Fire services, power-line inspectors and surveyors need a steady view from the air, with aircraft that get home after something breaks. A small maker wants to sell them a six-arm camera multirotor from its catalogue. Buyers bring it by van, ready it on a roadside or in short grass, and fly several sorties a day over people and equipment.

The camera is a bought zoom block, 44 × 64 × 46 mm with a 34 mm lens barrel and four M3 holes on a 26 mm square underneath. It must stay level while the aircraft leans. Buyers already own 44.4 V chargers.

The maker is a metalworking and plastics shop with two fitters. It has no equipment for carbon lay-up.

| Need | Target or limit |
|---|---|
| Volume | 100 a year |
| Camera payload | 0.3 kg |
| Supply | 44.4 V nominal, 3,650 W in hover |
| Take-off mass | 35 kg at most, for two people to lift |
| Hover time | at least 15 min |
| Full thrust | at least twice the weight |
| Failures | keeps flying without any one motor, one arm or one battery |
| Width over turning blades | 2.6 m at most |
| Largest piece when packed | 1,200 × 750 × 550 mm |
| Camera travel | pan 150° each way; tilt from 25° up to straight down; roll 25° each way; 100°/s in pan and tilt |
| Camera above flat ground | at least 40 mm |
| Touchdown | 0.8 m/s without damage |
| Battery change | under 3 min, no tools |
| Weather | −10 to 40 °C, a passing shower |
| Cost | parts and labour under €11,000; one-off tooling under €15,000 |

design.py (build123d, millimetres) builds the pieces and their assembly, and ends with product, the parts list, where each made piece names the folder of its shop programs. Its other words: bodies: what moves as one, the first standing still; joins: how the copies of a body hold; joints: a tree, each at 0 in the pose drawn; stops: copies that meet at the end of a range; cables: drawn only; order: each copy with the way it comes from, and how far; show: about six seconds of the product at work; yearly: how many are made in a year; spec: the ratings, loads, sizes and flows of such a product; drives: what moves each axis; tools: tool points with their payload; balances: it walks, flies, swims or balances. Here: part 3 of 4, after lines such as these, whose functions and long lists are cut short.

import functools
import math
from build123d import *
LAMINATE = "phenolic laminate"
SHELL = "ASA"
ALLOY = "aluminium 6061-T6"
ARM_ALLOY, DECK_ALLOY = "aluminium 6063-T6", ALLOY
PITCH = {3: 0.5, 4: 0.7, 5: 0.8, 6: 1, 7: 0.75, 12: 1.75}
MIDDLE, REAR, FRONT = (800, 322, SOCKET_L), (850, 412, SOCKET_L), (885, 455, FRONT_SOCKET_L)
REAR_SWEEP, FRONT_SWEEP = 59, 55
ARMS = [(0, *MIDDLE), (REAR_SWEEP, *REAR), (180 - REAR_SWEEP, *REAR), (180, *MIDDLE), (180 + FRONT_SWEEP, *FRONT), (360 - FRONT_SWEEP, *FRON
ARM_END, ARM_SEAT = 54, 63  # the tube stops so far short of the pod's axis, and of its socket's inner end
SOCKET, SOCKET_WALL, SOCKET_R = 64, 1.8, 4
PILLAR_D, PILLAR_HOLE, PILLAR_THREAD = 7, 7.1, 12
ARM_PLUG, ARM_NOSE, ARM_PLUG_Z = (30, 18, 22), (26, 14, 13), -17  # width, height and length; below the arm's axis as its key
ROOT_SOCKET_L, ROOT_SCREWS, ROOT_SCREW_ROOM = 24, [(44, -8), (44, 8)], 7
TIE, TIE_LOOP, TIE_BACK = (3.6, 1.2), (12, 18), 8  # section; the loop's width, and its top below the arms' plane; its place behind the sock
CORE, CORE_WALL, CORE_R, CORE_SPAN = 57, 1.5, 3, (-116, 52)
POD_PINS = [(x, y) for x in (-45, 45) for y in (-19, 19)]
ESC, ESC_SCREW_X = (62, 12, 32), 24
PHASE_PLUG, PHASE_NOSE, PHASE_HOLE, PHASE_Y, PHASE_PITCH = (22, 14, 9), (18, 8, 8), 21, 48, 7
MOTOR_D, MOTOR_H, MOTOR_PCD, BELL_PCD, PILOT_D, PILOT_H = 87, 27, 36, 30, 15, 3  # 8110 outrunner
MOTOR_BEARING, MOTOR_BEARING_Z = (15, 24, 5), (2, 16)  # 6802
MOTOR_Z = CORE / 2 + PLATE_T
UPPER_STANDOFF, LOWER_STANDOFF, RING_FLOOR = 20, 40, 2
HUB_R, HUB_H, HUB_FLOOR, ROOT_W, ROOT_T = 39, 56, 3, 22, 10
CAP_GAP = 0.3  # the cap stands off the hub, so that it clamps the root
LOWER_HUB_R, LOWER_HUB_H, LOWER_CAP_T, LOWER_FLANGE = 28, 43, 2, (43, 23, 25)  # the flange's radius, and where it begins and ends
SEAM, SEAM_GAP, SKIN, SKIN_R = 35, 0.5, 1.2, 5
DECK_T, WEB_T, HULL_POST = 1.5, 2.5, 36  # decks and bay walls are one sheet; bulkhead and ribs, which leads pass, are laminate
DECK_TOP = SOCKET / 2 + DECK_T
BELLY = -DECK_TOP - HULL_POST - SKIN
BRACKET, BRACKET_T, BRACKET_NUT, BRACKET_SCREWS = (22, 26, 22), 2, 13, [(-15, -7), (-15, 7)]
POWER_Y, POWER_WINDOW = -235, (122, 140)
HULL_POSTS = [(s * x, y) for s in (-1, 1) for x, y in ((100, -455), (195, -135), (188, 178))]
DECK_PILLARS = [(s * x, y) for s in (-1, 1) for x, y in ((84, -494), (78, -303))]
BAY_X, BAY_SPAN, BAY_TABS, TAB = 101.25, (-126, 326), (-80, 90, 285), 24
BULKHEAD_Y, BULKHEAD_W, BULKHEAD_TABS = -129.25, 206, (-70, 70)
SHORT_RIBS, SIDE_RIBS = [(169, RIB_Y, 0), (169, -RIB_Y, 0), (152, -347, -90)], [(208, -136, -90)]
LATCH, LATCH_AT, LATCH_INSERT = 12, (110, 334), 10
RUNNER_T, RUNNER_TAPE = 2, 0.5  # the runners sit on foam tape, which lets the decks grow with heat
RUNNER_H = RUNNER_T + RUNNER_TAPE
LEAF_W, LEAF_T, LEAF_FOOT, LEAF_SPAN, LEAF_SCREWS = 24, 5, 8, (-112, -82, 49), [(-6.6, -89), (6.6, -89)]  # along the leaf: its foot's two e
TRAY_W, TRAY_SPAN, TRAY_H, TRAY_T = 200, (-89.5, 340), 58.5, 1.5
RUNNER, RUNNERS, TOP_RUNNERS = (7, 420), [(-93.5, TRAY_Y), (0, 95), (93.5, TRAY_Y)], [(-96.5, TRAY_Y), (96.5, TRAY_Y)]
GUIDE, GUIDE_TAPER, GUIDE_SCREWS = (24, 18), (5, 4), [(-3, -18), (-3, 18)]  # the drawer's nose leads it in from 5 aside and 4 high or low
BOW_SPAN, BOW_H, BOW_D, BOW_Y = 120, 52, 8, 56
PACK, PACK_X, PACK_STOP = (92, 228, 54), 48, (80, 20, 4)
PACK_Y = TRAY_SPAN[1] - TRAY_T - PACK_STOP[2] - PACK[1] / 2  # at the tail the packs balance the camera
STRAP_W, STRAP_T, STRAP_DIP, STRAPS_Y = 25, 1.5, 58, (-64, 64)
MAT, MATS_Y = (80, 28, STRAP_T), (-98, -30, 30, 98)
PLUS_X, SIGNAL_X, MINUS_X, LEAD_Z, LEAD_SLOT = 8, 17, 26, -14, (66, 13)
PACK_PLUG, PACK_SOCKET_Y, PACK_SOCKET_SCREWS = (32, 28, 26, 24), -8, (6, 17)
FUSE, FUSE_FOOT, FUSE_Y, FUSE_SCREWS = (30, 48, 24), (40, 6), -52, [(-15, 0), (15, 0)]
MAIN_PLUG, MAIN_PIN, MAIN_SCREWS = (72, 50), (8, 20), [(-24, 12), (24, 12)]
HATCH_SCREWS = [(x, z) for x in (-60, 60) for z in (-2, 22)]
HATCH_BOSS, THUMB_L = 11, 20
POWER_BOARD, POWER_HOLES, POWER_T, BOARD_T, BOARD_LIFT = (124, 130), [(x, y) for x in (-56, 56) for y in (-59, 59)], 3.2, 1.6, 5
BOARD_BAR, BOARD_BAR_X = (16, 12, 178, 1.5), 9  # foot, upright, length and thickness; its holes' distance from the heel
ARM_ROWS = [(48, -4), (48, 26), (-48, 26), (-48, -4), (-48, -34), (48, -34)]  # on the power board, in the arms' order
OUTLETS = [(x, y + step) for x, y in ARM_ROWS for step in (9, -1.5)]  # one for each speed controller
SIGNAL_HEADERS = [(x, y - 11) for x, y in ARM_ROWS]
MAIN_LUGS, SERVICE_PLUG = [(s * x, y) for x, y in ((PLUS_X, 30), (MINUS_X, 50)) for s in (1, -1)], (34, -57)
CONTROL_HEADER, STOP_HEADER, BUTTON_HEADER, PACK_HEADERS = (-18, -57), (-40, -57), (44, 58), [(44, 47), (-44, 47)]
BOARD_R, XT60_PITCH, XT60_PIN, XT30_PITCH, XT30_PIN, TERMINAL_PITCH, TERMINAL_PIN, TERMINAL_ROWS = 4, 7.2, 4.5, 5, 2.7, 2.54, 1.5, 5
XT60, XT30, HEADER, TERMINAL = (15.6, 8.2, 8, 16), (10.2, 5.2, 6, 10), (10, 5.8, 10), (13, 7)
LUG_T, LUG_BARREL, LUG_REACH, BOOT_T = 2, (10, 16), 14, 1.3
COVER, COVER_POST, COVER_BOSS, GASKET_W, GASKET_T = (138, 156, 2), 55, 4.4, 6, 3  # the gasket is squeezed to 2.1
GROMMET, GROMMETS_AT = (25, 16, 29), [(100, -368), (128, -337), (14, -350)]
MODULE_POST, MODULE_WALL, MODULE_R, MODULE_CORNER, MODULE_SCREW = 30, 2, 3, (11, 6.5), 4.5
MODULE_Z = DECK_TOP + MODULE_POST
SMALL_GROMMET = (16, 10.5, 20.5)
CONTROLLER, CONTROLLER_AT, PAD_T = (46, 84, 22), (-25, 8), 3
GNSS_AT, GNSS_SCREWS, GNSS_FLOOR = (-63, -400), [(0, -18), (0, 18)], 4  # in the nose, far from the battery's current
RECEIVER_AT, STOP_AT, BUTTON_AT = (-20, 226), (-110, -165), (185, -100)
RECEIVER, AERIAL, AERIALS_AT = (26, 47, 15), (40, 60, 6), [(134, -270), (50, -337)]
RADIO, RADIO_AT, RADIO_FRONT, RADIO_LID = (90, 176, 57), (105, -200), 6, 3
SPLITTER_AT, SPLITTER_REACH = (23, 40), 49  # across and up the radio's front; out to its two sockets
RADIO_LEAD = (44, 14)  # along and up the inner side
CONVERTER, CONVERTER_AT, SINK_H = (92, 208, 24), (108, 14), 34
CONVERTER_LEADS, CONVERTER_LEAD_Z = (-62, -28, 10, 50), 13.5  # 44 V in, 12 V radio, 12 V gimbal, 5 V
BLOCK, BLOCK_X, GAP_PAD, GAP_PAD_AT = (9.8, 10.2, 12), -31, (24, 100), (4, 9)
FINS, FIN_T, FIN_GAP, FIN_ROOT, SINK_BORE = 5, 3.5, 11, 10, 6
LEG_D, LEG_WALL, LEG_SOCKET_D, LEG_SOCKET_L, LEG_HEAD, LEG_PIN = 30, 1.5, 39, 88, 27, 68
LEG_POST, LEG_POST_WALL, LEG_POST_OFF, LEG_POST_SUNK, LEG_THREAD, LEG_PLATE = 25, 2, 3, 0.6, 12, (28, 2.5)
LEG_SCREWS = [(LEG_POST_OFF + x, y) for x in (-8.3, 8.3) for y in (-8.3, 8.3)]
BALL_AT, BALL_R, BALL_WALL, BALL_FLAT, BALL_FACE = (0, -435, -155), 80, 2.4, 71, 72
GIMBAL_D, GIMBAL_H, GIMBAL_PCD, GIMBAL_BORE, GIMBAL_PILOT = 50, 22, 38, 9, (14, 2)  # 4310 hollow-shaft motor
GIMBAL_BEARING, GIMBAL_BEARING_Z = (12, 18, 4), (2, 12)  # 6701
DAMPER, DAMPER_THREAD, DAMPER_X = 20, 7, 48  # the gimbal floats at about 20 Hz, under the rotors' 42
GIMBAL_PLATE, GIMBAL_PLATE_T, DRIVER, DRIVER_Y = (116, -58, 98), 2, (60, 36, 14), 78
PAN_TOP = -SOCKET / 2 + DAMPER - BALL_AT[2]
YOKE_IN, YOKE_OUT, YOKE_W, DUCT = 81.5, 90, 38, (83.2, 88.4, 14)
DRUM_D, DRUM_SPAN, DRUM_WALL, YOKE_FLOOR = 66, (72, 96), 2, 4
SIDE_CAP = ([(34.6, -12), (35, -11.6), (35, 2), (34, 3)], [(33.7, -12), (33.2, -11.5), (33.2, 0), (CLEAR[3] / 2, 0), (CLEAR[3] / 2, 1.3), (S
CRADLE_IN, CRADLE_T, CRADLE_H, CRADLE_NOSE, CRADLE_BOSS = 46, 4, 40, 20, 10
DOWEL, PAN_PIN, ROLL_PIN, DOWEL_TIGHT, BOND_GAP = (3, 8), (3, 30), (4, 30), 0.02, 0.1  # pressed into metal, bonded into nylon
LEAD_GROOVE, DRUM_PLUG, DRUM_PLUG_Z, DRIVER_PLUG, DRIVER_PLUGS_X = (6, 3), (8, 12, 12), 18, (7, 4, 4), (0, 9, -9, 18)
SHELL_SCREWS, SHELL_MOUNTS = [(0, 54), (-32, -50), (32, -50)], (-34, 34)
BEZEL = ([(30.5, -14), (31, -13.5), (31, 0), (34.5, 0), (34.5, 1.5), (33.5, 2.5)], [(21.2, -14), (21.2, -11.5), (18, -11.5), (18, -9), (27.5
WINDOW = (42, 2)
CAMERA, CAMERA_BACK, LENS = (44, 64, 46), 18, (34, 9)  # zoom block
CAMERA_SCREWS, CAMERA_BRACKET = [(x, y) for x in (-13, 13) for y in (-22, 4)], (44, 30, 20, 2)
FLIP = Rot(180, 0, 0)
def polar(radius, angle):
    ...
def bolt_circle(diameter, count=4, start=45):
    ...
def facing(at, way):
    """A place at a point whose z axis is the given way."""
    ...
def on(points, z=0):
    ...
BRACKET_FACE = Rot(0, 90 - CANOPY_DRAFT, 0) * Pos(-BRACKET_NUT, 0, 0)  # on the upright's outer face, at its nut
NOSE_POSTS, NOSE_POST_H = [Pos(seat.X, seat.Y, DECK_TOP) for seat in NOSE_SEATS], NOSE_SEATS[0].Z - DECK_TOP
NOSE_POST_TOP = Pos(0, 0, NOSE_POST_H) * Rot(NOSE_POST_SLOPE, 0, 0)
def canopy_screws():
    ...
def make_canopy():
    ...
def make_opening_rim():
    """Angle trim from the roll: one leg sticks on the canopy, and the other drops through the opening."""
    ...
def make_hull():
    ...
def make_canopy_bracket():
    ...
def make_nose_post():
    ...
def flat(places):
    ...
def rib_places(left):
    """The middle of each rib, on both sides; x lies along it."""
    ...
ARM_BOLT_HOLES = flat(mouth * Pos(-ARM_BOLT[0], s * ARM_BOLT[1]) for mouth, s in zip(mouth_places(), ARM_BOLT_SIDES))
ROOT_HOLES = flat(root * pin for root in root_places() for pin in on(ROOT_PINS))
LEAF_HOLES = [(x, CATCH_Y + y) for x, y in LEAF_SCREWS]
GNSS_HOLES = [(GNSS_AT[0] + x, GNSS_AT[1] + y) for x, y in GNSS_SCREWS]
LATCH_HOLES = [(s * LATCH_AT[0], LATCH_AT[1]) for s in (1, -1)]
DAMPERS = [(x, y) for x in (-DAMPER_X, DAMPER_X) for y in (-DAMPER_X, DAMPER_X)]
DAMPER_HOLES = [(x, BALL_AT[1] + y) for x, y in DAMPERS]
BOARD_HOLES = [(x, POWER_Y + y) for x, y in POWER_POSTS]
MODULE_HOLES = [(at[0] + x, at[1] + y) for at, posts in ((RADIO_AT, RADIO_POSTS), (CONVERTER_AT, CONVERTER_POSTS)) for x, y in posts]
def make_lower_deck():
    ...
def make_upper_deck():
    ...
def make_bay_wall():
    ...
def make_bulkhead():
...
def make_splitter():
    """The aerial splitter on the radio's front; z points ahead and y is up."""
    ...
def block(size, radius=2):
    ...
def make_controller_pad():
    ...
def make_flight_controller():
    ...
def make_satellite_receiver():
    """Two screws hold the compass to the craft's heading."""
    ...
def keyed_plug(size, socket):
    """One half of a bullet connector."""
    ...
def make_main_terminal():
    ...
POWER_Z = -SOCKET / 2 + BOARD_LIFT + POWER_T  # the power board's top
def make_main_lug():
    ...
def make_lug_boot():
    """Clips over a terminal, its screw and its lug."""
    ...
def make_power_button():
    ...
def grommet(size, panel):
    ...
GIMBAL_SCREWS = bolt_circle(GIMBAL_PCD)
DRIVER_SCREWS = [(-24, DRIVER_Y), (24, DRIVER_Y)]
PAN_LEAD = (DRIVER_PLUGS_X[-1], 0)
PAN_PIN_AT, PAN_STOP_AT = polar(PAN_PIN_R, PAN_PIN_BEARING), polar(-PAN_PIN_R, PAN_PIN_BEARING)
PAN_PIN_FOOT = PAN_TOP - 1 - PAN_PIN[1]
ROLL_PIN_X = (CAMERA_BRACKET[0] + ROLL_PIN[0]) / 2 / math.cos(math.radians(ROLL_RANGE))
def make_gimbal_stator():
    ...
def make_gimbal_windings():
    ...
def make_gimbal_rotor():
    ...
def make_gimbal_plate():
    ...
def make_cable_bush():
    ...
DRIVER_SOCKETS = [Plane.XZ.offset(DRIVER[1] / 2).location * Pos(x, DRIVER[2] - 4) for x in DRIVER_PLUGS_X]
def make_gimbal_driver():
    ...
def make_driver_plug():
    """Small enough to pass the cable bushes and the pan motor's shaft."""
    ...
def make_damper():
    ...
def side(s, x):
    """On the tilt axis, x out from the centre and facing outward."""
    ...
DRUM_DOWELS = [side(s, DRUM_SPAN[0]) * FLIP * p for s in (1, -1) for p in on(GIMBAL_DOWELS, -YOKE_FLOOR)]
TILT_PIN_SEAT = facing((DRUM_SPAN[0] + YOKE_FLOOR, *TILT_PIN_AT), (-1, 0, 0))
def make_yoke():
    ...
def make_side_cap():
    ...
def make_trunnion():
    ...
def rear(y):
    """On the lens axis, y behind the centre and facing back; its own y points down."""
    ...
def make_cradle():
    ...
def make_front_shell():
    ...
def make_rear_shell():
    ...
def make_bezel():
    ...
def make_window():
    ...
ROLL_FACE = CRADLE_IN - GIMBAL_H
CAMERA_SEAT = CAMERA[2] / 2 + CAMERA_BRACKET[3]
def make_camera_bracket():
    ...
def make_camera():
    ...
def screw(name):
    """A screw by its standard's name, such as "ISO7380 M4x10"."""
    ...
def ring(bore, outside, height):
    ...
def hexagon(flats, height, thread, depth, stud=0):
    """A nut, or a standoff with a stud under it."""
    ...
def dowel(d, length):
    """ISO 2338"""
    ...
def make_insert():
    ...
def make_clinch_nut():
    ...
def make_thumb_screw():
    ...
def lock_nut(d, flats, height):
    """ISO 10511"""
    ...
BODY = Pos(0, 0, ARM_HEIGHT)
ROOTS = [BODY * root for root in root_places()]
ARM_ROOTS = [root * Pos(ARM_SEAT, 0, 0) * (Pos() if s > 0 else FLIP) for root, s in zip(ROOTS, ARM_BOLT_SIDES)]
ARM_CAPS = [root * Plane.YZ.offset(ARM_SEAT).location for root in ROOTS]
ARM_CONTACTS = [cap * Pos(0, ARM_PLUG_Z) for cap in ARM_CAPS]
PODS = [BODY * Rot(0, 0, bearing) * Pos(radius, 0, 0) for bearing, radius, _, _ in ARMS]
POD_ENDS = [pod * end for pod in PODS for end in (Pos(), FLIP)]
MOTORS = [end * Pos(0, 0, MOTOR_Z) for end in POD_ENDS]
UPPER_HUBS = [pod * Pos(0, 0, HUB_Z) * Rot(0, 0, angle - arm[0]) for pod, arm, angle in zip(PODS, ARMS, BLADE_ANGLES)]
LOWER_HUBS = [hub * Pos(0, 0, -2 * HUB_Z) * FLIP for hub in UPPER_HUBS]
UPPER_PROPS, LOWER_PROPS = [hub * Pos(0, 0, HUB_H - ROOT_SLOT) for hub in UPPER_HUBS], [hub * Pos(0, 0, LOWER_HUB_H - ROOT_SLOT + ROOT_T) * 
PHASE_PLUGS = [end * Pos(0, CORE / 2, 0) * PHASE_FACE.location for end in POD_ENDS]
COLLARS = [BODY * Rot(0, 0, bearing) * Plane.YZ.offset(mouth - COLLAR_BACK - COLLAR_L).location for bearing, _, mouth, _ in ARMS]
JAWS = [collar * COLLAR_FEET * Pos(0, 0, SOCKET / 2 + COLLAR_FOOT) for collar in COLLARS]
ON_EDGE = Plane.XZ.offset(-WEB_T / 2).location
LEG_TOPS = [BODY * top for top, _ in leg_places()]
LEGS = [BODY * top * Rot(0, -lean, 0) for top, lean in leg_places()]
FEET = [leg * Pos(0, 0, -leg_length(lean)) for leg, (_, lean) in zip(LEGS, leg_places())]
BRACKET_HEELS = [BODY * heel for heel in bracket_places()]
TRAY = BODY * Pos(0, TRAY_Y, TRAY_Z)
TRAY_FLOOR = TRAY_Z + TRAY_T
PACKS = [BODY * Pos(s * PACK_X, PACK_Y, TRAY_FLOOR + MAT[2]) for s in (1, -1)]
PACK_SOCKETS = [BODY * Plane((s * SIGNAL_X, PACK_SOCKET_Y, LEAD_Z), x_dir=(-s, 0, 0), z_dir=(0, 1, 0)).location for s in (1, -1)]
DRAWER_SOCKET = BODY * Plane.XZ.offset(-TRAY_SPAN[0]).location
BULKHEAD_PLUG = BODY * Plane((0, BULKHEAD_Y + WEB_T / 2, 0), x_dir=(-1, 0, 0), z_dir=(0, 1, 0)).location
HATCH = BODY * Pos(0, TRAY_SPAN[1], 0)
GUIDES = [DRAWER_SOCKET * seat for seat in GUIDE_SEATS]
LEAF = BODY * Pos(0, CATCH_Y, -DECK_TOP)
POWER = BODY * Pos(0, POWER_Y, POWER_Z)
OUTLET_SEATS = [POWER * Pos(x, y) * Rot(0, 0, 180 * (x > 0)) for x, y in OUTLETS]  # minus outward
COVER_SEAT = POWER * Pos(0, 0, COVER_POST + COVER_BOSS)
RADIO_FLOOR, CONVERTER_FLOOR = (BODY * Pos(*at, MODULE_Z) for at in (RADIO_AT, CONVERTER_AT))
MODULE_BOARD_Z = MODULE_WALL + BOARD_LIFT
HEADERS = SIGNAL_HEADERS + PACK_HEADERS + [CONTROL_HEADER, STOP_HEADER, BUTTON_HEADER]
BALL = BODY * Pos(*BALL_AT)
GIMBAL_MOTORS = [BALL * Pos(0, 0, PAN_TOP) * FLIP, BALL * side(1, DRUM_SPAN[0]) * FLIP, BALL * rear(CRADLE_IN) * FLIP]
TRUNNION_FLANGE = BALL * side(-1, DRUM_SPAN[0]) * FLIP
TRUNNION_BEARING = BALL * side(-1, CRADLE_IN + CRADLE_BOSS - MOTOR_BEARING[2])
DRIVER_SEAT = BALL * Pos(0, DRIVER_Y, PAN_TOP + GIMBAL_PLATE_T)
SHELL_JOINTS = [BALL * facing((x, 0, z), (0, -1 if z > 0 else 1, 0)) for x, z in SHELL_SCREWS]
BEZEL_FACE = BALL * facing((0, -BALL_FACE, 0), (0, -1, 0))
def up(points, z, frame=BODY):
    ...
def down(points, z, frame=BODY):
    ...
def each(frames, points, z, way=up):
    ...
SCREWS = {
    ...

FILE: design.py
    "Hull post screw": ("ISO7380 M4x12", up(HULL_POSTS, -SOCKET / 2)),
    "Hull screw": ("ISO7380 M4x10", down(HULL_POSTS, BELLY)),
    "Leg bolt": ("ISO4762 M4x80", each(LEG_TOPS, LEG_SCREWS, 2 * DECK_TOP + LEG_PLATE[1])),
    "Leg cross screw": ("ISO4762 M4x40", [leg * leg_pin(LEG_SOCKET_D / 2) for leg in LEGS]),
    "Bracket screw": ("ISO7380 M3x8", each(BRACKET_HEELS, BRACKET_SCREWS, -DECK_T, down)),
    "Nose post screw": ("ISO7380 M3x8", down(flat(NOSE_POSTS), SOCKET / 2)),
    "Canopy screw": ("ISO7380 M3x6", [BODY * p for p in canopy_screws()]),
    "Mast screw": ("ISO7380 M4x12", down(GNSS_HOLES, SOCKET / 2)),
    "Compass screw": ("ISO7380 M4x12", up(GNSS_HOLES, DECK_TOP + SOCKET + GNSS_FLOOR)),
    "Power board screw": ("ISO7380 M3x16", down(BOARD_HOLES[1:3], -DECK_TOP) + down(BOARD_HOLES[:1] + BOARD_HOLES[3:], -DECK_TOP - BOARD_BAR[3])),
    "Cover screw": ("ISO7380 M3x14", up(POWER_HOLES, COVER[2], COVER_SEAT)),
    "Lug screw": ("ISO7380 M6x8", up(MAIN_LUGS, TERMINAL[1] + LUG_T, POWER)),
    "Socket screw": ("ISO7380 M3x8", down(MAIN_SCREWS, -TRAY_T, DRAWER_SOCKET)),
    "Plug screw": ("ISO7380 M3x8", down(MAIN_SCREWS, -WEB_T, BULKHEAD_PLUG)),
    "Tray screw": ("ISO7380 M3x6", down(TRAY_HOLES, 0, TRAY)),
    "Handle screw": ("ISO7380 M4x10", down(BOW_HOLES, 0, TRAY)),
    "Guide screw": ("ISO7380 M3x6", down(GUIDE_HOLES, -TRAY_T, DRAWER_SOCKET)),
    "Latch screw": ("ISO7380 M3x8", up(LEAF_HOLES, -SOCKET / 2)),
    "Hatch screw": ("ISO7380 M3x6", [HATCH * facing((x, -TRAY_T, z), (0, -1, 0)) for x, z in HATCH_SCREWS]),
    "Module post screw": ("ISO7380 M3x8", down(MODULE_HOLES, SOCKET / 2)),
    "Module board screw": ("ISO7380 M3x16", up(MODULE_HOLES, MODULE_Z + MODULE_BOARD_Z + BOARD_T)),
    "Lid screw": ("ISO10642 M3x10", up(corner_screws(RADIO), RADIO[2] + RADIO_LID, RADIO_FLOOR)),
    "Sink screw": ("ISO4762 M3x16", up(corner_screws(CONVERTER), CONVERTER[2] + FIN_ROOT, CONVERTER_FLOOR)),
    "Lower damper screw": ("ISO7380 M4x8", down(DAMPER_HOLES, -DECK_TOP)),
    "Upper damper screw": ("ISO7380 M4x8", up(DAMPERS, PAN_TOP + GIMBAL_PLATE_T, BALL)),
    "Driver screw": ("ISO7380 M3x6", down(DRIVER_SCREWS, PAN_TOP, BALL)),
    "Pan stop screw": ("ISO4762 M3x8", down([PAN_STOP_AT], PAN_TOP, BALL)),
    "Pan stator screw": ("ISO7380 M3x6", down(GIMBAL_SCREWS, -GIMBAL_PLATE_T, GIMBAL_MOTORS[0])),
    "Pan rotor screw": ("ISO4762 M3x8", up(GIMBAL_SCREWS, GIMBAL_H + YOKE_FLOOR, GIMBAL_MOTORS[0])),
    "Drum screw": ("ISO4762 M3x8", each([GIMBAL_MOTORS[1], TRUNNION_FLANGE], GIMBAL_SCREWS, -YOKE_FLOOR, down)),
    "Side cap screw": ("ISO10642 M3x8", [BALL * side(s, DRUM_SPAN[1] + SIDE_CAP[0][-1][1]) for s in (1, -1)]),
    "Tilt rotor screw": ("ISO4762 M3x8", up(GIMBAL_SCREWS, GIMBAL_H + CRADLE_T, GIMBAL_MOTORS[1])),
    "Roll stator screw": ("ISO4762 M3x8", down(GIMBAL_SCREWS, -CRADLE_T, GIMBAL_MOTORS[2])),
    "Shell mount screw": ("ISO4762 M3x8", up([(x, 0) for x in SHELL_MOUNTS], CRADLE_T + 4, BALL * rear(CRADLE_IN))),
    "Shell screw": ("ISO4762 M3x10", [p * Pos(0, 0, 4) for p in SHELL_JOINTS]),
    "Roll rotor screw": ("ISO7380 M3x6", up(GIMBAL_SCREWS, GIMBAL_H + CAMERA_BRACKET[3], GIMBAL_MOTORS[2])),
    "Camera screw": ("ISO7380 M3x6", down(CAMERA_SCREWS, -CAMERA_SEAT, BALL)),
}


def screws(name):
    size, places = SCREWS[name]
    return [place * screw(size) for place in places]


def copies(piece, places):
    return [place * piece for place in places]


# ---------------------------------------------------------------- wiring

RED, BLACK, GREY = "red rubber", "black rubber", "grey rubber"


def lead(d, finish, corners, frame=BODY, bodies=("frame",), radius=None):
    """A cable through the corners of its way, bent round each; the last of the bodies carries its last point."""
    radius, corners = radius or 3.7 * d, [Vector(c) for c in corners]
    ways = [(b - a).normalized() for a, b in zip(corners, corners[1:])]
    points = [(corners[0], ways[0])]
    for corner, before, after in zip(corners[1:], ways, ways[1:]):
        reach = radius * math.tan(math.radians(before.get_angle(after)) / 2)
        points += [p for p in ((corner - before * reach, before), (corner + after * reach, after)) if (p[0] - points[-1][0]).dot(before) > 0.5]
    points = [p for p in points if (p[0] - corners[-1]).length > 0.5] + [(corners[-1], ways[-1])]
    carriers = [bodies[0]] * (len(points) - len(bodies)) + list(bodies)
    return {"d": d, "finish": finish, "through": [[body, xyz(frame * Pos(p)), z_of(frame * facing(p, way))] for body, (p, way) in zip(carriers, points)]}


def xyz(place):
    return [round(v, 2) for v in place.position]


def z_of(place):
    return [round(v, 4) for v in Plane(place).z_dir]


def abreast(way, shift, z):
    """A way in plan, moved to its left, at a height."""
    lefts = [(Vector(b) - Vector(a)).normalized().rotate(Axis.Z, 90) for a, b in zip(way, way[1:])]
    mitres = [(a + b) / (1 + a.dot(b)) for a, b in zip(lefts[:1] + lefts, lefts + lefts[-1:])]
    return [Vector(*p, z) + m * shift for p, m in zip(way, mitres)]


def pair(d, way, heights, frame=BODY):
    """Plus and minus side by side; heights holds one or two for each corner, two where they rise or fall."""
    return [lead(d, colour, [Vector(p.X, p.Y, z) for p, levels in zip(abreast(way, shift, 0), heights) for z in levels], frame) for colour, shift in ((RED, 2.55), (BLACK, -2.55))]


HARNESS = {MIDDLE: [(80, -235), (134, -140), (134, 0)], REAR: [(80, -205), (122, -142), (122, 140), polar(225, REAR_SWEEP)], FRONT: [(80, -265), (100, -215), polar(225, -FRONT_SWEEP)]}
LOOM_HIGH, LOOM_LOW, LOOM_LANE = 11, -26, 2


def loom(k):
    """From an arm's two outlets and its header, down to the lower deck and along it to the root socket."""
    bearing, *arm = ARMS[k]
    (x, y), (_, mouth, length) = SIGNAL_HEADERS[k], arm
    s = math.copysign(1, x)
    way = [(x, POWER_Y + ARM_ROWS[k][1]), *[(s * a, b) for a, b in HARNESS[tuple(arm)]], polar(mouth - length + ARM_SEAT - 1 - ROOT_SOCKET_L, bearing)]

    def run(d, colour, start, lane, rise):
        _, first, *rest = abreast(way, s * lane, LOOM_LOW + rise)
        return lead(d, colour, [start, (*start[:2], LOOM_HIGH + rise), (first.X, first.Y, LOOM_HIGH + rise), *rest], radius=10)

    return [run(2.5, GREY, (x, POWER_Y + y, POWER_Z + HEADER[2]), 0, 3 * LOOM_LANE),
            *[run(3.3, colour, (a - s * pole * XT60_PITCH / 2, POWER_Y + b, POWER_Z + XT60[2] + XT60[3]), lane, pole * LOOM_LANE)
              for (a, b), lane in zip(OUTLETS[2 * k:], (LOOM_LANE, -LOOM_LANE)) for colour, pole in ((RED, 1), (BLACK, -1))]]


def arm_cables(k):
    """From the arm's plug to its two speed controllers, and from their plugs to the motors."""
    start, face, base = -ARM_END - arm_length(ARMS[k][1:]) + ARM_PLUG[2], CORE / 2 - CORE_WALL - ESC[1], MOTOR_Z + 2
    cables = [lead(2.5, GREY, [(start, 0, ARM_PLUG_Z + 7.5), (start + 30, 0, ARM_PLUG_Z + 7.5), (-200, 0, 12), (-12, 0, 12), (-12, face, 12)], PODS[k]),
              lead(2.5, GREY, [(-4, face, -12), (-4, -face, -12)], PODS[k])]
    for s, end in zip((1, -1), POD_ENDS[2 * k:]):
        cables += [lead(3.3, colour, [(start, 2 * s, ARM_PLUG_Z + 0.8 * z), (start + 30, 2 * s, ARM_PLUG_Z + 0.8 * z), (-200, 2 * s, z), (-24, 2 * s, z), (-24, s * face, z)], PODS[k], radius=12)
                   for colour, z in ((RED, 5 * s), (BLACK, -5 * s))]
        cables += [lead(3, BLACK, [(a, CORE / 2 + PHASE_PLUG[2], 0), (a, PHASE_Y, 0), (a, PHASE_Y, base), (a, math.sqrt(32 ** 2 - a ** 2), base)], end, radius=9.5)
                   for a in (-PHASE_PITCH, 0, PHASE_PITCH)]
    return cables


def drawer_cables(s):
    """One pack's leads: to its plug, through its fuse and the drawer's connector, and on to the power board."""
    plug, front, bulkhead = PACK_SOCKET_Y + PACK_PLUG[2] + PACK_PLUG[3], PACK_Y - PACK[1] / 2, BULKHEAD_Y + WEB_T / 2
    (plus, minus), (x, y) = [POWER_Y + b + LUG_REACH + LUG_BARREL[1] for _, b in MAIN_LUGS[::2]], PACK_HEADERS[0]
    cables = [lead(d, colour, [(s * a, plug, LEAD_Z), (s * a, plug + 11, LEAD_Z), (s * PACK_X, front - 11, LEAD_Z + rise), (s * PACK_X, front, LEAD_Z + rise)], radius=25)
              for d, colour, a, rise in ((8, RED, PLUS_X, 10), (3, GREY, SIGNAL_X, -9), (8, BLACK, MINUS_X, 0))]
    cables += [lead(d, colour, [(s * a, start, LEAD_Z), (s * a, end, LEAD_Z)]) for d, colour, a, start, end in (
        (9, RED, PLUS_X, PACK_SOCKET_Y, FUSE_Y + FUSE[1] / 2), (9, RED, PLUS_X, FUSE_Y - FUSE[1] / 2, TRAY_SPAN[0]), (9, RED, PLUS_X, bulkhead, plus),
        (9, BLACK, MINUS_X, PACK_SOCKET_Y, TRAY_SPAN[0]), (9, BLACK, MINUS_X, bulkhead, minus), (3, GREY, SIGNAL_X, PACK_SOCKET_Y, TRAY_SPAN[0]))]
    return cables + [lead(3, GREY, [(s * SIGNAL_X, bulkhead, LEAD_Z), (s * SIGNAL_X, bulkhead - 13, LEAD_Z), (s * SIGNAL_X, bulkhead - 13, 12), (s * x, POWER_Y + y, 12),
                                    (s * x, POWER_Y + y, POWER_Z + HEADER[2])], radius=9.5)]


DRIVER_TOP = BALL_AT[2] + PAN_TOP + GIMBAL_PLATE_T + DRIVER[2]


def avionics_cables():
    z, top = MODULE_Z + CONVERTER_LEAD_Z, DECK_TOP + PAD_T + CONTROLLER[2]
    supply, to_radio, to_gimbal, to_controller = [(CONVERTER_AT[0] + BLOCK_X - BLOCK[0] / 2, CONVERTER_AT[1] + y) for y in CONVERTER_LEADS]
    radio, (gx, gy) = (RADIO_AT[0] - 32, RADIO_AT[1] + RADIO_LEAD[0]), GROMMETS_AT[2]
    service, control, stop, button = [(x, POWER_Y + y) for x, y in (SERVICE_PLUG, CONTROL_HEADER, STOP_HEADER, BUTTON_HEADER)]
    (cx, cy), long, header = CONTROLLER_AT, CONTROLLER[1], POWER_Z + HEADER[2]
    stud = Vector(RADIO_AT[0] + SPLITTER_AT[0], RADIO_AT[1] - RADIO[1] / 2 + 8, MODULE_Z + SPLITTER_AT[1])
    cables = [lead(5, colour, [(service[0] + shift, service[1], height) for height in (POWER_Z + XT30[2] + XT30[3], 9.5)]
                   + [Vector(p) + (shift, shift, 0) for p in ((*GROMMETS_AT[0], 9.5), (*GROMMETS_AT[0], 100), (38, -345, 100), (38, -140, 100), (38, -90, z))]
                   + [(38 + shift, supply[1] - shift, z), (supply[0], supply[1] - shift, z)]) for colour, shift in ((RED, 2.55), (BLACK, -2.55))]
    cables += pair(2.5, [to_radio, (26, to_radio[1]), (26, radio[1]), radio], [[z]] * 4)
    cables += pair(2.5, [to_gimbal, (gx, to_gimbal[1]), (gx, gy)], [[z], [z], [z, DRIVER_TOP]])
    cables += pair(2.5, [to_controller, (30, to_controller[1]), (cx + 11, cy + 32)], [[z], [z], [z, top]])
    cables += [lead(2.5, GREY, [(gx, gy + 5, DRIVER_TOP), (gx, gy + 5, 66), (gx, radio[1] - 30, 66), (gx + 12, radio[1], z - 3.5), (*radio, z - 3.5)]),
               lead(2.5, GREY, [(cx + 12, cy - long / 2, 50), (cx + 12, gy - 5, 50), (gx, gy - 5, 50), (gx, gy - 5, DRIVER_TOP)]),
               lead(4, GREY, [(control[0], cy - long / 2, 48), (*control, 48), (*control, header)]),
               lead(3, BLACK, [(cx - 7, cy - long / 2, 56), (cx - 7, -340, 56), (GNSS_AT[0] + 18, GNSS_AT[1], 56), (GNSS_AT[0] + 18, GNSS_AT[1], DECK_TOP + SOCKET)]),
               lead(3, GREY, [(STOP_AT[0], STOP_AT[1] - RECEIVER[1] / 2, 46), (STOP_AT[0], -270, 46), (*stop, 46), (*stop, header)]),
               lead(3, GREY, [(*BUTTON_AT, SOCKET / 2 - 12), (*BUTTON_AT, 3), (120, -148, 3), (60, -150, 3), (*button, 3), (*button, header)]),
               lead(3, GREY, [(RECEIVER_AT[0], cy + long / 2, 44), (RECEIVER_AT[0], RECEIVER_AT[1] - RECEIVER[1] / 2, 44)]),
               lead(3, BLACK, [stud, stud + (0, 40, 0), (stud.X, stud.Y + 40, MODULE_Z + MODULE_BOARD_Z + BOARD_T + 10)])]
    x, y = GROMMETS_AT[1]
    return cables + [lead(3, BLACK, [(x + shift, y, stud.Z - 30), (x + shift, y, -50), (*at, -50), (*at, BELLY + SKIN + AERIAL[2])]) for shift, at in zip((6, -6), AERIALS_AT)]


def gimbal_cables():
    """The yoke's leads run from the driver's plugs to those in the drums, and the ball's from there on."""
    duct, z, y, step = (DUCT[0] + DUCT[1]) / 2, PAN_TOP + GIMBAL_PLATE_T + DRIVER[2] - 4, DRIVER_Y - DRIVER[1] / 2 - DRIVER_PLUG[2], 12
    arc = [polar(duct / math.cos(math.radians(step / 2)), angle) for angle in range(78, 17, -step)]
    top, foot = DRUM_PLUG_Z + DRUM_PLUG[0] / 2, DRUM_PLUG_Z - DRUM_PLUG[0] / 2
    ways = [([(x, y, z), (0, lane, z), (0, lane, duct + 2.5), *[(s * a, lane, b) for a, b in arc], (s * 83, lane, top)], {"frame": 3, "pan": 99})
            for x, s, lane in zip(DRIVER_PLUGS_X, (1, -1, -1), (0, 2.6, -2.6))]
    ways += [([(PAN_LEAD[0], y, z), (*PAN_LEAD, z), (*PAN_LEAD, PAN_TOP)], {"frame": 99}),
             ([(84, 0, foot), (84, 0, -11), (DRUM_SPAN[0], 0, -11)], {"pan": 99}),
             ([(-84, 1.5, foot), (-84, 1.5, 0), (-36, 1.5, 0), (-36, CRADLE_IN - 3.5, 0), (-GIMBAL_D / 2, CRADLE_IN - 3.5, 0)], {"pan": 3, "tilt": 99}),
             ([(-84, -1.5, foot), (-84, -1.5, 0), (-36, -1.5, 0), (-36, -36, 0), (-CAMERA[0] / 2, -36, 0)], {"pan": 3, "tilt": 5, "roll": 99})]
    cables = [lead(2.5, BLACK, way, BALL) for way, _ in ways]
    for cable, (_, carriers) in zip(cables, ways):
        for n, point in enumerate(cable["through"]):
            point[0] = next(body for body, count in carriers.items() if n < count)
    return cables


if __name__ == "__main__":
    insert = make_insert()
    bore, outside, width = MOTOR_BEARING
    assembly = Compound(children=[
        BODY * Pos(0, 0, -DECK_TOP) * make_lower_deck(),  # Lower deck-1
        BODY * Pos(0, 0, SOCKET / 2) * make_upper_deck(),  # Upper deck-1
        BODY * make_canopy(),  # Canopy-1
        BODY * make_opening_rim(),  # Opening rim-1
        BODY * make_hull(),  # Hull-1
        *copies(make_canopy_bracket(), BRACKET_HEELS),  # Canopy bracket
        *copies(make_clinch_nut(), [b * p for b in BRACKET_HEELS for p in (BRACKET_FACE * Pos(0, 0, -BRACKET_T) * FLIP, *on(BRACKET_SCREWS, BRACKET_T))]),  # Clinch nut
        *copies(make_nose_post(), [BODY * p for p in NOSE_POSTS]),  # Nose post
        *copies(insert, [BODY * p * end for p in NOSE_POSTS for end in (NOSE_POST_TOP, FLIP)]),  # Post insert
        *copies(make_bay_wall(), [BODY * Plane.YZ.offset(s * BAY_X - DECK_T / 2).location for s in (1, -1)]),  # Bay wall
        BODY * Plane.XZ.offset(-BULKHEAD_Y - WEB_T / 2).location * make_bulkhead(),  # Bulkhead-1
        *copies(make_short_rib(), [BODY * rib * ON_EDGE for rib in rib_places(SHORT_RIBS)]),  # Short rib
        *copies(make_side_rib(), [BODY * rib * ON_EDGE for rib in rib_places(SIDE_RIBS)]),  # Side rib
        *copies(make_runner(), up(RUNNERS, RUNNER_TAPE - SOCKET / 2) + up(TOP_RUNNERS, SOCKET / 2 - RUNNER_H)),  # Runner
        *copies(block((*RUNNER, RUNNER_TAPE)), up(RUNNERS, -SOCKET / 2) + up(TOP_RUNNERS, SOCKET / 2 - RUNNER_TAPE)),  # Runner tape
        *copies(make_deck_pillar(), up(ROOT_HOLES + DECK_PILLARS, -SOCKET / 2) + up(GNSS_HOLES, DECK_TOP)),  # Deck pillar
        *copies(make_latch_post(), up(LATCH_HOLES, -SOCKET / 2)),  # Latch post
        *copies(ring(4, 6, LATCH_INSERT), [BODY * facing((x, y + LATCH / 2, 0), (0, -1, 0)) for x, y in LATCH_HOLES]),  # Thread insert

        LEAF * make_drawer_latch(),  # Drawer latch-1
        *copies(insert, up(LEAF_SCREWS, 0, LEAF)),  # Latch insert
        *copies(make_hull_post(), up(HULL_POSTS, BELLY + SKIN)),  # Hull post

        *copies(make_arm(), ARM_ROOTS[::3]),  # Arm
        *copies(make_rear_arm(), ARM_ROOTS[1:3]),  # Rear arm
        *copies(make_front_arm(), ARM_ROOTS[4:]),  # Front arm
        *copies(ring(4.3, PILLAR_D, CORE), up(ARM_BOLT_HOLES, -CORE / 2)),  # Crush sleeve
        *copies(lock_nut(4, 7, 5), down(ARM_BOLT_HOLES, -SOCKET / 2)),  # Arm nut
        *copies(make_arm_cap(), ARM_CAPS),  # Arm cap
        *copies(make_arm_plug(), ARM_CONTACTS),  # Arm plug
        *copies(make_root_socket(), ARM_CONTACTS),  # Root socket
        *copies(make_cable_tie(), each(ROOTS, [(-TIE_BACK, 0)], 0, down)),  # Cable tie
        *copies(make_arm_socket(), ROOTS[:4]),  # Arm socket
        *copies(make_front_socket(), ROOTS[4:]),  # Front socket
        *copies(make_collar(), COLLARS),  # Collar
        *copies(make_jaw(), JAWS),  # Jaw
        *copies(make_pod_core(), PODS),  # Pod core
        *copies(make_pod_pillar(), each(PODS, POD_PINS, -CORE / 2)),  # Pod pillar
        *copies(make_sleeve(), PODS),  # Sleeve
        *copies(make_upper_ring(), PODS),  # Upper ring
        *copies(make_lower_ring(), PODS),  # Lower ring
        *copies(hexagon(7, UPPER_STANDOFF, 4, 9, 8), each(POD_ENDS[::2], POD_PINS, MOTOR_Z)),  # Upper standoff
        *copies(hexagon(7, LOWER_STANDOFF, 4, 9, 8), each(POD_ENDS[1::2], POD_PINS, MOTOR_Z)),  # Lower standoff
        *copies(make_speed_controller(), [end * Pos(0, CORE / 2 - CORE_WALL, 0) for end in POD_ENDS]),  # Speed controller
        *copies(make_phase_plug(), PHASE_PLUGS),  # Phase plug
        *copies(make_motor_plate(), [end * Pos(0, 0, CORE / 2) for end in POD_ENDS]),  # Motor plate
        *copies(make_motor_base(), MOTORS),  # Motor base
        *copies(make_motor_windings(), MOTORS),  # Motor windings
        *copies(bearing(*MOTOR_BEARING), [m * Pos(0, 0, z) for m in MOTORS for z in MOTOR_BEARING_Z]),  # Motor bearing
        *copies(make_motor_bell(), [hub * Pos(0, 0, -MOTOR_H) for both in zip(UPPER_HUBS, LOWER_HUBS) for hub in both]),  # Motor bell
        *copies(make_upper_hub(), UPPER_HUBS),  # Upper hub
        *copies(make_hub_cap(), each(UPPER_HUBS, [(0, 0)], HUB_H + CAP_GAP)),  # Hub cap
        *copies(make_ccw_propeller(), UPPER_PROPS[::2] + LOWER_PROPS[1::2]),  # CCW propeller
        *copies(make_cw_propeller(), UPPER_PROPS[1::2] + LOWER_PROPS[::2]),  # CW propeller
        *copies(make_lower_hub(), LOWER_HUBS),  # Lower hub
        *copies(make_lower_cap(), each(LOWER_HUBS, [(0, 0)], LOWER_HUB_H + CAP_GAP)),  # Lower cap

        *copies(make_leg_post(), each(LEG_TOPS, [(LEG_POST_OFF, 0)], DECK_T)),  # Leg post
        *copies(make_leg_brace(), [BODY * heel for heel in leg_brace_places()]),  # Leg brace
        *copies(make_leg_plate(), each(LEG_TOPS, [(LEG_POST_OFF, 0)], 2 * DECK_TOP)),  # Leg plate
        *copies(make_front_leg_socket(), LEGS[:2]),  # Front leg socket
        *copies(make_rear_leg_socket(), LEGS[2:]),  # Rear leg socket
        *copies(make_front_leg(), LEGS[:2]),  # Front leg
        *copies(make_rear_leg(), LEGS[2:]),  # Rear leg
        *copies(make_foot(), FEET),  # Foot

        TRAY * make_tray(),  # Tray-1
        HATCH * make_hatch(),  # Hatch-1
        *copies(insert, [HATCH * facing((x, 0, z), (0, -1, 0)) for x, z in HATCH_SCREWS]),  # Hatch insert
        *copies(make_thumb_screw(), [HATCH * facing((x, HATCH_BOSS, 0), (0, 1, 0)) for x, _ in LATCH_HOLES]),  # Thumb screw
        *copies(make_drawer_guide(), GUIDES),  # Drawer guide
        *copies(insert, each(GUIDES, GUIDE_SCREWS, 0, down)),  # Guide insert
        BODY * Pos(0, BOW_Y, TRAY_FLOOR) * make_bow_handle(),  # Bow handle-1
        *copies(make_pack(), PACKS),  # Battery pack
        *copies(block(MAT), each(PACKS, [(0, y) for y in MATS_Y], -MAT[2])),  # Pack mat
        *copies(block(PACK_STOP), [pack * Plane.XZ.offset(-PACK[1] / 2 - PACK_STOP[2]).location * Pos(0, PACK_STOP[1] / 2 + 1) for pack in PACKS]),  # Pack stop
        *copies(make_strap(), each(PACKS, [(0, y) for y in STRAPS_Y], 0)),  # Strap
        *copies(make_pack_socket(), PACK_SOCKETS),  # Pack socket
        *copies(keyed_plug(PACK_PLUG, False), each(PACK_SOCKETS, [(0, 0)], PACK_PLUG[2])),  # Pack plug
        BODY * Pos(0, FUSE_Y, TRAY_FLOOR) * make_main_fuse(),  # Main fuse-1
        BULKHEAD_PLUG * main_connector(MAIN_PLUG_T, True),  # Bulkhead plug-1
        DRAWER_SOCKET * main_connector(MAIN_SOCKET_T, False),  # Drawer socket-1

        POWER * Pos(0, 0, -POWER_T) * make_power_board(),  # Power board-1
        *copies(hexagon(5.5, BOARD_LIFT, 3, BOARD_LIFT), up(BOARD_HOLES, -SOCKET / 2)),  # Board post
        BODY * Pos(0, POWER_Y, -DECK_TOP) * Rot(0, 0, -math.degrees(math.atan2(*POWER_HOLES[-1]))) * Pos(BOARD_BAR_X, 0) * FLIP * make_board_bar(),  # Board bar-1
        POWER * lock_nut(3, 5.5, 4),  # Board nut-1
        *copies(ring(3.2, 6, BOARD_LIFT), up(MODULE_HOLES, MODULE_Z + MODULE_WALL)),  # Board spacer
        *copies(hexagon(5.5, COVER_POST, 3, COVER_POST), up(POWER_HOLES, 0, POWER)),  # Cover post
        BODY * Pos(0, POWER_Y, DECK_TOP) * make_cover_gasket(),  # Cover gasket-1
        COVER_SEAT * make_board_cover(),  # Board cover-1
        *copies(make_main_terminal(), up(MAIN_LUGS, 0, POWER)),  # Main terminal
        *copies(make_main_lug(), up(MAIN_LUGS, TERMINAL[1], POWER)),  # Main lug
        *copies(make_lug_boot(), up(MAIN_LUGS, TERMINAL[1], POWER)),  # Lug boot
        *copies(keyed_plug(XT60, True), OUTLET_SEATS),  # Arm power socket
        *copies(keyed_plug(XT60, False), each(OUTLET_SEATS, [(0, 0)], XT60[2])),  # Arm power plug
        POWER * Pos(*SERVICE_PLUG) * keyed_plug(XT30, True),  # Service socket-1
        POWER * Pos(*SERVICE_PLUG, XT30[2]) * keyed_plug(XT30, False),  # Service plug-1
        *copies(block(HEADER, 0.5), up(HEADERS, 0, POWER)),  # Signal connector
        *copies(hexagon(6, MODULE_POST, 3, MODULE_POST), up(MODULE_HOLES, DECK_TOP)),  # Module post
        RADIO_FLOOR * make_radio_case(),  # Radio case-1
        RADIO_FLOOR * Pos(0, 0, RADIO[2]) * make_radio_lid(),  # Radio lid-1
        RADIO_FLOOR * Pos(0, 0, MODULE_BOARD_Z) * make_radio_module(),  # Video radio-1
        RADIO_FLOOR * SPLITTER_SEAT * make_splitter(),  # Aerial splitter-1
        CONVERTER_FLOOR * make_converter_case(),  # Converter case-1
        CONVERTER_FLOOR * Pos(0, 0, CONVERTER[2]) * make_heat_sink(),  # Heat sink-1
        CONVERTER_FLOOR * Pos(0, 0, MODULE_BOARD_Z) * make_converter_board(),  # Converter board-1
        *copies(block((*GAP_PAD, BOARD_LIFT)), [CONVERTER_FLOOR * Pos(*GAP_PAD_AT, MODULE_WALL), RADIO_FLOOR * Pos(0, 0, MODULE_WALL)]),  # Thermal pad
        *copies(block(BLOCK, 0.5), up([(BLOCK_X, y) for y in CONVERTER_LEADS], MODULE_BOARD_Z + BOARD_T, CONVERTER_FLOOR)),  # Terminal block
        *copies(grommet(SMALL_GROMMET, MODULE_WALL), [RADIO_FLOOR * facing((-RADIO[0] / 2, *RADIO_LEAD), (1, 0, 0))] + [CONVERTER_FLOOR * facing((-CONVERTER[0] / 2, y, CONVERTER_LEAD_Z), (1, 0, 0)) for y in CONVERTER_LEADS] + up([CONTROL_HEADER, STOP_HEADER], 0, COVER_SEAT)),  # Case grommet
        *copies(grommet(GROMMET, DECK_T), up(GROMMETS_AT, SOCKET / 2) + up(GROMMETS_AT[1:2], -DECK_TOP)),  # Deck grommet
        BODY * Pos(*CONTROLLER_AT, DECK_TOP) * make_controller_pad(),  # Controller pad-1
        BODY * Pos(*CONTROLLER_AT, DECK_TOP + PAD_T) * make_flight_controller(),  # Flight controller-1
        BODY * Pos(*GNSS_AT, DECK_TOP + SOCKET) * make_satellite_receiver(),  # Satellite receiver-1
        BODY * Pos(*RECEIVER_AT, DECK_TOP) * block(RECEIVER),  # Command receiver-1
        BODY * Pos(*STOP_AT, DECK_TOP) * block(RECEIVER),  # Stop receiver-1
        *copies(block(AERIAL, 4), up(AERIALS_AT, BELLY + SKIN)),  # Aerial
        BODY * Pos(*BUTTON_AT, SOCKET / 2) * make_power_button(),  # Power button-1
        BODY * Pos(*BUTTON_AT, DECK_TOP) * hexagon(10, 2, 7, 2),  # Switch nut-1

        *copies(make_damper(), up(DAMPER_HOLES, -SOCKET / 2)),  # Damper
        BALL * Pos(0, 0, PAN_TOP) * make_gimbal_plate(),  # Gimbal plate-1
        BALL * Pos(*PAN_STOP_AT, PAN_TOP + GIMBAL_PLATE_T) * lock_nut(3, 5.5, 4),  # Pan stop nut-1
        DRIVER_SEAT * make_gimbal_driver(),  # Gimbal driver-1
        *copies(make_driver_plug(), [DRIVER_SEAT * socket for socket in DRIVER_SOCKETS]),  # Driver plug
        *copies(make_gimbal_stator(), GIMBAL_MOTORS),  # Gimbal stator
        *copies(make_gimbal_windings(), GIMBAL_MOTORS),  # Gimbal windings
        *copies(bearing(*GIMBAL_BEARING), [m * Pos(0, 0, z) for m in GIMBAL_MOTORS for z in GIMBAL_BEARING_Z]),  # Gimbal bearing
        *copies(make_gimbal_rotor(), GIMBAL_MOTORS),  # Gimbal rotor
        BALL * make_yoke(),  # Yoke-1
        *copies(insert, [BALL * side(s, DRUM_SPAN[1]) for s in (1, -1)]),  # Yoke insert
        BALL * Pos(*PAN_PIN_AT, PAN_PIN_FOOT) * dowel(*PAN_PIN),  # Pan stop pin-1
        BALL * TILT_PIN_SEAT * dowel(*DOWEL),  # Tilt stop pin-1
        BALL * rear(CRADLE_IN + CRADLE_T - ROLL_PIN[1]) * Pos(ROLL_PIN_X, 0) * dowel(*ROLL_PIN),  # Roll stop pin-1
        *copies(dowel(*DOWEL), [BALL * place for place in DRUM_DOWELS]),  # Drum dowel
        *copies(block(DRUM_PLUG, 1), [BALL * side(s, DRUM_SPAN[0] + YOKE_FLOOR) * Pos(-s * DRUM_PLUG_Z, 0) for s in (1, -1)]),  # Drum connector
        *copies(make_side_cap(), [BALL * side(s, DRUM_SPAN[1]) for s in (1, -1)]),  # Side cap
        TRUNNION_FLANGE * make_trunnion(),  # Trunnion-1
        *copies(make_cable_bush(), up([(0, 0), PAN_LEAD], PAN_TOP + GIMBAL_PLATE_T, BALL) + [TRUNNION_FLANGE * Pos(0, 0, 1) * FLIP, BALL * side(-1, CRADLE_IN) * FLIP]),  # Cable bush
        TRUNNION_BEARING * ring(bore, 17.9, width),  # Trunnion inner ring-1
        TRUNNION_BEARING * ring(18, outside, width),  # Trunnion outer ring-1
        BALL * make_cradle(),  # Cradle-1
        BALL * make_front_shell(),  # Front shell-1
        BALL * make_rear_shell(),  # Rear shell-1
        *copies(insert, SHELL_JOINTS),  # Shell insert
        BEZEL_FACE * make_bezel(),  # Bezel-1
        BEZEL_FACE * Pos(0, 0, BEZEL[1][1][1] - WINDOW[1]) * make_window(),  # Window-1
        BALL * Pos(0, ROLL_FACE, -CAMERA_SEAT) * Rot(0, 0, 90) * make_camera_bracket(),  # Camera bracket-1
        BALL * make_camera(),  # Camera-1

        *screws("Controller screw"),  # Controller screw
        *screws("Motor screw"),  # Motor screw
        *screws("Upper ring screw"),  # Upper ring screw
        *screws("Lower ring screw"),  # Lower ring screw
        *screws("Upper hub screw"),  # Upper hub screw
        *screws("Lower hub screw"),  # Lower hub screw
        *screws("Hub cap screw"),  # Hub cap screw
        *screws("Collar screw"),  # Collar screw
        *screws("Root screw"),  # Root screw
        *screws("Arm bolt"),  # Arm bolt
        *screws("Lower deck screw"),  # Lower deck screw
        *screws("Upper deck screw"),  # Upper deck screw
        *screws("Hull post screw"),  # Hull post screw
        *screws("Hull screw"),  # Hull screw
        *screws("Leg bolt"),  # Leg bolt
        *screws("Leg cross screw"),  # Leg cross screw
        *screws("Bracket screw"),  # Bracket screw
        *screws("Nose post screw"),  # Nose post screw
        *screws("Canopy screw"),  # Canopy screw
        *screws("Mast screw"),  # Mast screw
        *screws("Compass screw"),  # Compass screw
        *screws("Power board screw"),  # Power board screw
        *screws("Cover screw"),  # Cover screw
        *screws("Lug screw"),  # Lug screw
        *screws("Socket screw"),  # Socket screw
        *screws("Plug screw"),  # Plug screw
        *screws("Tray screw"),  # Tray screw
        *screws("Handle screw"),  # Handle screw
        *screws("Guide screw"),  # Guide screw
        *screws("Latch screw"),  # Latch screw
        *screws("Hatch screw"),  # Hatch screw
        *screws("Module post screw"),  # Module post screw
        *screws("Module board screw"),  # Module board screw
        *screws("Lid screw"),  # Lid screw
        *screws("Sink screw"),  # Sink screw
        *screws("Lower damper screw"),  # Lower damper screw
        *screws("Upper damper screw"),  # Upper damper screw
        *screws("Driver screw"),  # Driver screw
        *screws("Pan stop screw"),  # Pan stop screw
        *screws("Pan stator screw"),  # Pan stator screw
        *screws("Pan rotor screw"),  # Pan rotor screw
        *screws("Drum screw"),  # Drum screw
        *screws("Side cap screw"),  # Side cap screw
        *screws("Tilt rotor screw"),  # Tilt rotor screw
        *screws("Roll stator screw"),  # Roll stator screw
        *screws("Shell mount screw"),  # Shell mount screw
        *screws("Shell screw"),  # Shell screw
        *screws("Roll rotor screw"),  # Roll rotor screw
        *screws("Camera screw"),  # Camera screw
    ])


# ---------------------------------------------------------------- the product

def named(name, *numbers):
    return [f"{name}-{n}" for n in numbers]


def batch(name, k, count):
    """The k-th lot of so many copies."""
    return named(name, *range(k * count + 1, (k + 1) * count + 1))


def every(name):
    return batch(name, 0, len(SCREWS[name][1]))


def put(names, way=(0, 0, 1), travel=40):
    return {"put": [names] if isinstance(names, str) else names, "from": list(way), "travel": travel}


def put_round(name, *moves):
    """A way in of several moves, from its place outward."""
    return {"put": [name], "path": [[round(v * travel, 2) for v in way] for way, travel in moves]}


def drive_in(name, k=0, count=None):
    """One lot of screws, all from the same side."""
    size, places = SCREWS[name]
    count = count or len(places)
    return put(batch(name, k, count), z_of(places[k * count]), int(size.split("x")[1]) + 2)


def group(name, *steps):
    return {"group": name, "steps": list(steps)}


def back(way):
    return [-v for v in way]


def tapped(d, depth, places, male=False):
    return [{"male": male, "d": d, "pitch": PITCH[d], "from": xyz(p), "to": xyz(p * Pos(0, 0, -depth))} for p in places]


def bought(name, material, finish, grams, threads=(), **more):
    return {"bought": name, "material": material, "finish": finish, "grams": grams, **({"threads": list(threads)} if threads else {}), **more}


UP, DOWN, LEFT, RIGHT, AHEAD, ASTERN = (0, 0, 1), (0, 0, -1), (1, 0, 0), (-1, 0, 0), (0, -1, 0), (0, 1, 0)
CARBON, ANODISED, NYLON = "#1b1b1d plastic", "black anodised", "#141415 plastic"
MADE = [
    (SHELL, CARBON, ["Canopy", "Hull"]),
    (DECK_ALLOY, ANODISED, ["Lower deck", "Upper deck", "Bay wall"]),
    (LAMINATE, CARBON, ["Bulkhead", "Short rib", "Side rib", "Runner"]),
    (ARM_ALLOY, ANODISED, ["Arm", "Rear arm", "Front arm"]),
    (LAMINATE, CARBON, ["Sleeve", "Front leg"]),
    (ALLOY, ANODISED, ["Arm socket", "Front socket", "Collar", "Jaw", "Upper ring", "Lower ring", "Upper hub", "Hub cap", "Lower hub", "Lower cap", "Front leg socket", "Rear leg socket",
                       "Side cap", "Bezel", "Cradle", "Trunnion", "Deck pillar", "Pod pillar", "Hull post", "Latch post", "Leg post", "Pod core", "Rear leg"]),
    (ALLOY, "silver anodised", ["Radio case", "Radio lid"]),
    (ALLOY, "dark grey anodised", ["Converter case", "Heat sink"]),
    ("aluminium 5052-H32", ANODISED, ["Motor plate", "Leg plate", "Gimbal plate", "Tray", "Canopy bracket", "Camera bracket"]),
    ("PA12", NYLON, ["Nose post", "Arm cap", "Board cover", "Hatch", "Drawer guide", "Drawer latch", "Yoke", "Front shell", "Rear shell"]),
    ("rubber NBR", BLACK, ["Foot"]),
    ("foam", "black foam", ["Controller pad", "Cover gasket"]),
    ("FR4", "green plastic", ["Power board", "Converter board"]),
    ("aluminium 5052-H32", ANODISED, ["Leg brace", "Board bar"]),
]
MOTOR = "brushless outrunner motor 8110, 100 rpm/V, 44 V 1100 W, with sealed bearings"
GIMBAL_MOTOR = "hollow-shaft gimbal motor 4310 with magnetic encoder, 12 V 15 W"
BOUGHT = {
    "Opening rim": bought("self-adhesive angle edge trim 8 x 4, 1.4 m from the roll", "rubber EPDM", CARBON, 30),
    "Motor base": bought(MOTOR, ALLOY, ANODISED, 50, tapped(4, 6.5, down(bolt_circle(MOTOR_PCD), 0, Pos()))),
    "Motor windings": bought(MOTOR, "copper", "copper", 120),
    "Motor bearing": bought(MOTOR, "bearing steel 100Cr6", "steel", 7),
    "Motor bell": bought(MOTOR, ALLOY, ANODISED, 88, tapped(4, 5.5, on(bolt_circle(BELL_PCD), MOTOR_H))),
    "Speed controller": bought("potted brushless speed controller 12S 40 A with cooling plate and CAN input", ALLOY, ANODISED, 45, tapped(3, 6, [facing((x, 0, 0), ASTERN) for x in (-ESC_SCREW_X, ESC_SCREW_X)])),
    "Phase plug": bought("keyed motor plug, three poles, 60 V 40 A", "PA6", NYLON, 6),
    "Arm plug": bought("blind-mate plug, four poles 60 V 40 A and three signal poles", "PA6-GF30", NYLON, 15),
    "Root socket": bought("blind-mate socket with floating contacts, four poles 60 V 40 A and three signal poles", "PA6-GF30", NYLON, 17, tapped(3, 5.5, ROOT_SOCKET_HOLES)),
    "CCW propeller": bought("carbon propeller 28 x 9.2 inch, anticlockwise", LAMINATE, CARBON, 90),
    "CW propeller": bought("carbon propeller 28 x 9.2 inch, clockwise", LAMINATE, CARBON, 90),
    **{name: bought(f"aluminium hexagon standoff M4 x {length}, male-female", ALLOY, ANODISED, grams, tapped(4, 9, [Pos(0, 0, length)]) + tapped(4, 8, [Pos()], True))
       for name, length, grams in (("Upper standoff", UPPER_STANDOFF, 2.3), ("Lower standoff", LOWER_STANDOFF, 4.6))},
    "Module post": bought("aluminium hexagon spacer M3 x 30, threaded", ALLOY, "aluminium", 2, tapped(3, MODULE_POST, [Pos(0, 0, MODULE_POST)])),
    "Board spacer": bought("nylon spacer sleeve 3.2 x 6 x 5", "PA6", NYLON, 0.1),
    "Board post": bought("brass hexagon spacer M3 x 5, threaded", "brass C360", "brass", 0.8, tapped(3, BOARD_LIFT, [Pos(0, 0, BOARD_LIFT)])),
    "Cover post": bought("aluminium hexagon spacer M3 x 55, threaded", ALLOY, "aluminium", 3.1, tapped(3, COVER_POST, [Pos(0, 0, COVER_POST)])),
    "Pan stop nut": {"bought": "ISO10511 M3"},
    "Board nut": {"bought": "ISO10511 M3"},
    **{name: {"bought": "ISO2338 {}x{}".format(*size)} for name, size in (("Pan stop pin", PAN_PIN), ("Tilt stop pin", DOWEL), ("Roll stop pin", ROLL_PIN), ("Drum dowel", DOWEL))},
    "Arm nut": {"bought": "ISO10511 M4", "finish": "blackened steel"},
    "Crush sleeve": bought("aluminium spacer sleeve 4.3 x 7 x 57", ALLOY, ANODISED, 3.7),
    "Cable tie": bought("nylon cable tie 3.6 x 100", "PA6", NYLON, 0.5, flexible=True),
    "Clinch nut": {"bought": "CLINCH M3"},
    **{name: {"bought": "INSERT M3x6"} for name in ("Post insert", "Hatch insert", "Guide insert", "Latch insert", "Yoke insert", "Shell insert")},
    **{name: {"bought": "BEARING 6802"} for name in ("Trunnion inner ring", "Trunnion outer ring")},
    "Thumb screw": bought("knurled thumb screw M4 x 20, with collar, head 16 x 9.5", "steel C45", "blackened steel", 9.3, tapped(4, THUMB_L, [Pos()], True)),
    "Thread insert": bought("stainless self-locking thread insert M4 x 10, M6 outside", "stainless steel 304", "steel", 1.2,
                            tapped(4, LATCH_INSERT, [FLIP]) + tapped(6, LATCH_INSERT, [FLIP], True)),
    "Bow handle": bought("aluminium bow handle 8 x 120 x 52, M4", ALLOY, ANODISED, 27, tapped(4, 10, BOW_FEET)),
    "Battery pack": bought("semi-solid lithium battery 12S 44.4 V 15 Ah 12C with protection board, solid-state main switch, current sensor, thermistor and CAN", "PVC", "#23262b plastic", 2550),
    "Runner tape": bought("double-sided acrylic foam tape 7 x 0.5, 420 from the roll", "foam", "black foam", 1.1),
    "Pack mat": bought("self-adhesive anti-slip battery mat 80 x 28 x 1.5", "rubber", BLACK, 3.7),

    "Pack stop": bought("self-adhesive rubber buffer 80 x 20 x 4", "rubber", BLACK, 7),
    "Strap": bought("hook-and-loop webbing strap 25 x 400", "fabric", "black fabric", 12, flexible=True),
    "Pack socket": bought("keyed battery socket with mounting holes, two poles 60 V 180 A and four signal poles", "PA6-GF30", NYLON, 34, tapped(3, 6, PACK_SOCKET_HOLES)),
    "Pack plug": bought("keyed battery plug, two poles 60 V 180 A and four signal poles", "PA6-GF30", NYLON, 32),
    "Main fuse": bought("two bolt-down fuses 175 A 58 V in one covered holder", "PA6-GF30", NYLON, 70, tapped(3, 6, down(FUSE_SCREWS, 0, Pos()))),
    "Bulkhead plug": bought("floating blind-mate battery plug, four poles 60 V 200 A and eight signal poles", "PA6-GF30", NYLON, 88, tapped(3, 8, down(MAIN_SCREWS, 0, Pos()))),
    "Drawer socket": bought("blind-mate battery socket, four poles 60 V 200 A and eight signal poles", "PA6-GF30", NYLON, 112, tapped(3, 8, down(MAIN_SCREWS, 0, Pos()))),
    "Main terminal": bought("board power terminal M6, 25 pins, 240 A", "brass C360", "tin", 9, tapped(6, TERMINAL[1], [Pos(0, 0, TERMINAL[1])])),
    "Main lug": bought("cable lug 25 mm2, M6", "copper", "tin", 9),
    "Lug boot": bought("clip-on insulating boot for an M6 cable lug", "silicone", BLACK, 2.8),
    "Arm power socket": bought("XT60 board socket, 60 A", "PA6", "yellow plastic", 3.5),
    "Arm power plug": bought("XT60 plug, 60 A", "PA6", "yellow plastic", 4),
    "Service socket": bought("XT30 board socket, 15 A", "PA6", "yellow plastic", 1),
    "Service plug": bought("XT30 plug, 15 A", "PA6", "yellow plastic", 1),
    "Signal connector": bought("keyed wire-to-board signal connector, mated, 3 A", "PA6", "white plastic", 0.6),
    "Terminal block": bought("board terminal block, two poles, 5.08 pitch, 17 A", "PA6", "green plastic", 2.7),
    "Thermal pad": bought("thermal gap pad 24 x 100 x 5, 3 W/mK", "silicone", GREY, 32),
    "Case grommet": bought("rubber grommet for a 16 mm hole, 16 x 10.5, 2 mm panel", "rubber", BLACK, 1.9, flexible=True),
    "Deck grommet": bought("rubber grommet for a 25 mm hole, 25 x 16, 1.5 mm panel", "rubber", BLACK, 4.3, flexible=True),
    "Video radio": bought("video and telemetry radio module 12 V 12 W", "FR4", "green plastic", 110),
    "Aerial splitter": bought("two-way aerial splitter with bulkhead stud M12", "brass C360", "chrome", 110, tapped(12, 8, [Pos()], True)),
    "Aerial": bought("self-adhesive patch aerial 2.4 GHz", "ABS", NYLON, 14),
    "Flight controller": bought("flight controller with three inertial units and barometer, 5 V 3 W", "ABS", NYLON, 75),
    "Satellite receiver": bought("satellite receiver with compass, 5 V 1 W", "ABS", NYLON, 48),
    "Stop receiver": bought("radio emergency stop receiver with its own link and a relay contact, 5 V 0.5 W", "ABS", NYLON, 20),
    "Command receiver": bought("radio command receiver 5 V 0.5 W", "ABS", NYLON, 17),
    "Power button": bought("sealed momentary push button 7 mm with lamp and gold contacts, 30 V 0.1 A", "brass C360", "red plastic", 4, tapped(7, 7, [Pos(0, 0, 7)], True)),
    "Switch nut": bought("panel nut M7 x 0.75", "brass C360", "chrome", 0.8, tapped(7, 2, [Pos(0, 0, 2)])),
    "Damper": bought("silicone gel buffer mount 15 x 20 M4, 5 N/mm, two tapped holes", "silicone", BLACK, 8, tapped(4, DAMPER_THREAD, [Pos(0, 0, DAMPER), FLIP])),
    "Gimbal driver": bought("three-axis gimbal driver 12 V 5 A", ALLOY, ANODISED, 40, tapped(3, 6, down([(x, 0) for x, _ in DRIVER_SCREWS], 0, Pos()))),
    "Driver plug": bought("keyed wire-to-board plug, 3 A", "PA6", "white plastic", 0.3),
